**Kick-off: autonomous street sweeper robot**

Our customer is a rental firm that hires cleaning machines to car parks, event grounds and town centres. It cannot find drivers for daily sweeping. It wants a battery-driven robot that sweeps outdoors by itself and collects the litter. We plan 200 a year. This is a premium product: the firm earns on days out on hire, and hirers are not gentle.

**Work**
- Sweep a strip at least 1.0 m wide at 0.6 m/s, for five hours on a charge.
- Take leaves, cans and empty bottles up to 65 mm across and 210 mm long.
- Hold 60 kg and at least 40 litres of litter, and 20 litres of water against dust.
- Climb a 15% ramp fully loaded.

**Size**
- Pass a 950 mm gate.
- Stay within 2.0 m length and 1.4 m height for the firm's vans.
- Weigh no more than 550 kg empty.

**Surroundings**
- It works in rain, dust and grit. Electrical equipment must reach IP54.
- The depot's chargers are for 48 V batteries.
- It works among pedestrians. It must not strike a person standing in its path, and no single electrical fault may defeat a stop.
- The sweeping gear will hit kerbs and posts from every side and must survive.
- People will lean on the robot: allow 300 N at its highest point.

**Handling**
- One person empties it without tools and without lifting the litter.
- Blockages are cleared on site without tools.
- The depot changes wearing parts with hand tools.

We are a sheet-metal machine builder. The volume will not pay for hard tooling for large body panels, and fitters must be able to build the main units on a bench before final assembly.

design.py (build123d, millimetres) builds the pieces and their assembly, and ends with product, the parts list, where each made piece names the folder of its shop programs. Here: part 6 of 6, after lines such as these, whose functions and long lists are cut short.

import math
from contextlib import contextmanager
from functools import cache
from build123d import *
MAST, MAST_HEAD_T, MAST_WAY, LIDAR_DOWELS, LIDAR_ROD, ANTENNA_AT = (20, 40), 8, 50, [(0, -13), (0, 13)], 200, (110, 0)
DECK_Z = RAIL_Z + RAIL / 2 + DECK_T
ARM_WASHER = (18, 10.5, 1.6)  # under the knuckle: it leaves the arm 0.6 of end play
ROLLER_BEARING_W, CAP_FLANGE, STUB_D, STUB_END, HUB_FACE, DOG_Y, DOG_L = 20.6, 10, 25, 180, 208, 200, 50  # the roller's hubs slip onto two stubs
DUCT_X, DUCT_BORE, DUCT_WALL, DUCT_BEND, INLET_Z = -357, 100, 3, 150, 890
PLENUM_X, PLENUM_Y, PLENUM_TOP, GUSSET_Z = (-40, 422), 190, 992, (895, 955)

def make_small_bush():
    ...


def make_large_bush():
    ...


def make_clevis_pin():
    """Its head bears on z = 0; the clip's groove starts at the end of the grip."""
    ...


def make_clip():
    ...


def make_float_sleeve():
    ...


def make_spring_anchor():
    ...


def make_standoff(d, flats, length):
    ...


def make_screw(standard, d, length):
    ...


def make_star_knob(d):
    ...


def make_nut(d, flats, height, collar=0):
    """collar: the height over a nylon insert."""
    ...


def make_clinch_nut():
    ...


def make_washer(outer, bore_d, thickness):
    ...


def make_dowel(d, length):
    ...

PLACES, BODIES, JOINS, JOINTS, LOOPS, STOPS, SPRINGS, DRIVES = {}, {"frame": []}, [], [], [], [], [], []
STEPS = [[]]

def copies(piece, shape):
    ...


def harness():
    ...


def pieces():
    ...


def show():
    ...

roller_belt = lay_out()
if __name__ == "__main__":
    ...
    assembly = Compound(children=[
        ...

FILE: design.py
        *copies("Small bush", make_small_bush()),  # Small bush
        *copies("Large bush", make_large_bush()),  # Large bush
        *copies("Float sleeve", make_float_sleeve()),  # Float sleeve
        *copies("Clevis pin", make_clevis_pin()),  # Clevis pin
        *copies("Clip", make_clip()),  # Clip
        *copies("Spring anchor", make_spring_anchor()),  # Spring anchor
        *copies("Star knob M5x10", make_star_knob(5)),  # Star knob M5x10
        *copies("Star knob M6x10", make_star_knob(6)),  # Star knob M6x10
        *copies("Standoff", make_standoff(3, 5.5, 10)),  # Standoff
        *copies("Wheel cover spacer", make_standoff(4, 7, 25)),  # Wheel cover spacer
        *copies("Arm cover spacer", make_standoff(5, 8, 10)),  # Arm cover spacer
        *copies("Belt guard spacer", make_standoff(5, 8, 30)),  # Belt guard spacer
        *copies("Drive pin", make_dowel(6, 16)),  # Drive pin
        *copies("Dowel", make_dowel(6, 12)),  # Dowel
        *copies("Lidar dowel", make_dowel(4, 12)),  # Lidar dowel
        *copies("Lidar rod", make_dowel(6, -LIDAR_ROD)),  # Lidar rod
        *copies("Recoil pin", make_dowel(6, 32)),  # Recoil pin
        *copies("Roller pin", make_dowel(6, DOG_L)),  # Roller pin
        *copies("Roller pulley pin", make_dowel(6, 36)),  # Roller pulley pin
        *copies("Motor pulley pin", make_dowel(4, 24)),  # Motor pulley pin
        *copies("Washer 8x30", make_washer(30, 8.4, 3)),  # Washer 8x30
        *copies("Washer 10x40", make_washer(40, 10.5, 3)),  # Washer 10x40
        *copies("Washer M6", make_washer(12, 6.4, 1.6)),  # Washer M6
        *copies("Washer M10", make_washer(*ARM_WASHER)),  # Washer M10
        *copies("Washer M12", make_washer(24, 13, 2.5)),  # Washer M12
        *copies("Washer 5x15", make_washer(15, 5.3, 2)),  # Washer 5x15
        *copies("Lock nut M5", make_nut(5, 8, 4.7, 6.2)),  # Lock nut M5
        *copies("Lock nut M6", make_nut(6, 10, 5.2, 7)),  # Lock nut M6
        *copies("Lock nut M12", make_nut(12, 18, 10.8, 14.4)),  # Lock nut M12
        *copies("Thin nut M12", make_nut(12, 18, 6)),  # Thin nut M12
        *copies("Clinch nut M5", make_clinch_nut()),  # Clinch nut M5
        *copies("Bolt M10x16", make_screw("ISO4017", 10, 16)),  # Bolt M10x16
        *copies("Bolt M10x20", make_screw("ISO4017", 10, 20)),  # Bolt M10x20
        *copies("Bolt M12x100", make_screw("ISO4017", 12, 100)),  # Bolt M12x100
        *copies("Bolt M8x30", make_screw("ISO4017", 8, 30)),  # Bolt M8x30
        *copies("Button screw M4x10", make_screw("ISO7380", 4, 10)),  # Button screw M4x10
        *copies("Button screw M4x8", make_screw("ISO7380", 4, 8)),  # Button screw M4x8
        *copies("Button screw M5x10", make_screw("ISO7380", 5, 10)),  # Button screw M5x10
        *copies("Button screw M5x12", make_screw("ISO7380", 5, 12)),  # Button screw M5x12
        *copies("Button screw M5x16", make_screw("ISO7380", 5, 16)),  # Button screw M5x16
        *copies("Button screw M5x20", make_screw("ISO7380", 5, 20)),  # Button screw M5x20
        *copies("Button screw M5x8", make_screw("ISO7380", 5, 8)),  # Button screw M5x8
        *copies("Button screw M6x12", make_screw("ISO7380", 6, 12)),  # Button screw M6x12
        *copies("Button screw M6x16", make_screw("ISO7380", 6, 16)),  # Button screw M6x16
        *copies("Button screw M6x20", make_screw("ISO7380", 6, 20)),  # Button screw M6x20
        *copies("Louvre screw M6x16", make_screw("ISO7380", 6, 16)),  # Louvre screw M6x16
        *copies("Button screw M8x16", make_screw("ISO7380", 8, 16)),  # Button screw M8x16
        *copies("Button screw M8x20", make_screw("ISO7380", 8, 20)),  # Button screw M8x20
        *copies("Cap screw M3x6", make_screw("ISO4762", 3, 6)),  # Cap screw M3x6
        *copies("Cap screw M6x40", make_screw("ISO4762", 6, 40)),  # Cap screw M6x40
        *copies("Cap screw M8x25", make_screw("ISO4762", 8, 25)),  # Cap screw M8x25
        *copies("Cap screw M8x30", make_screw("ISO4762", 8, 30)),  # Cap screw M8x30
    ])
    product = {
        "name": "Autonomous street sweeper", "yearly": 200, "pieces": pieces(), "bodies": BODIES, "joins": JOINS, "joints": JOINTS, "loops": LOOPS, "stops": STOPS, "springs": SPRINGS,
        "couples": [roller_belt], "slings": [["Duct-1", "frame", "pickup"]], "drives": DRIVES, "cables": harness(),
        "rolls": {"along": [-1, 0, 0], "wheels": [["left wheel", "Tyre-1"], ["right wheel", "Tyre-2"], ["front wheel", "Front wheel-1"]]},
        "tools": [{"on": "Bin-1", "at": [230, 0, 400], "payload_kg": 60}], "carries": [{"on": ["Bin-1"], "newtons": 600}, {"on": ["Tank-1"], "newtons": 230}],
        "order": STEPS[0], "show": show(),
        # The body is open below: the IP number is that of the electric units in it
        "spec": {"size": [1792, 846, 1260], "grams": 480000, "volts": 48, "watts": 2000, "ip": 54, "run_hours": 5,
                 "flows": [{"of": "air", "bar": 0.03, "in": [DUCT_X, 0, DECK_Z], "out": [PLENUM_X[0] + 60, 0, INLET_Z], "bore": 95}]},
    }
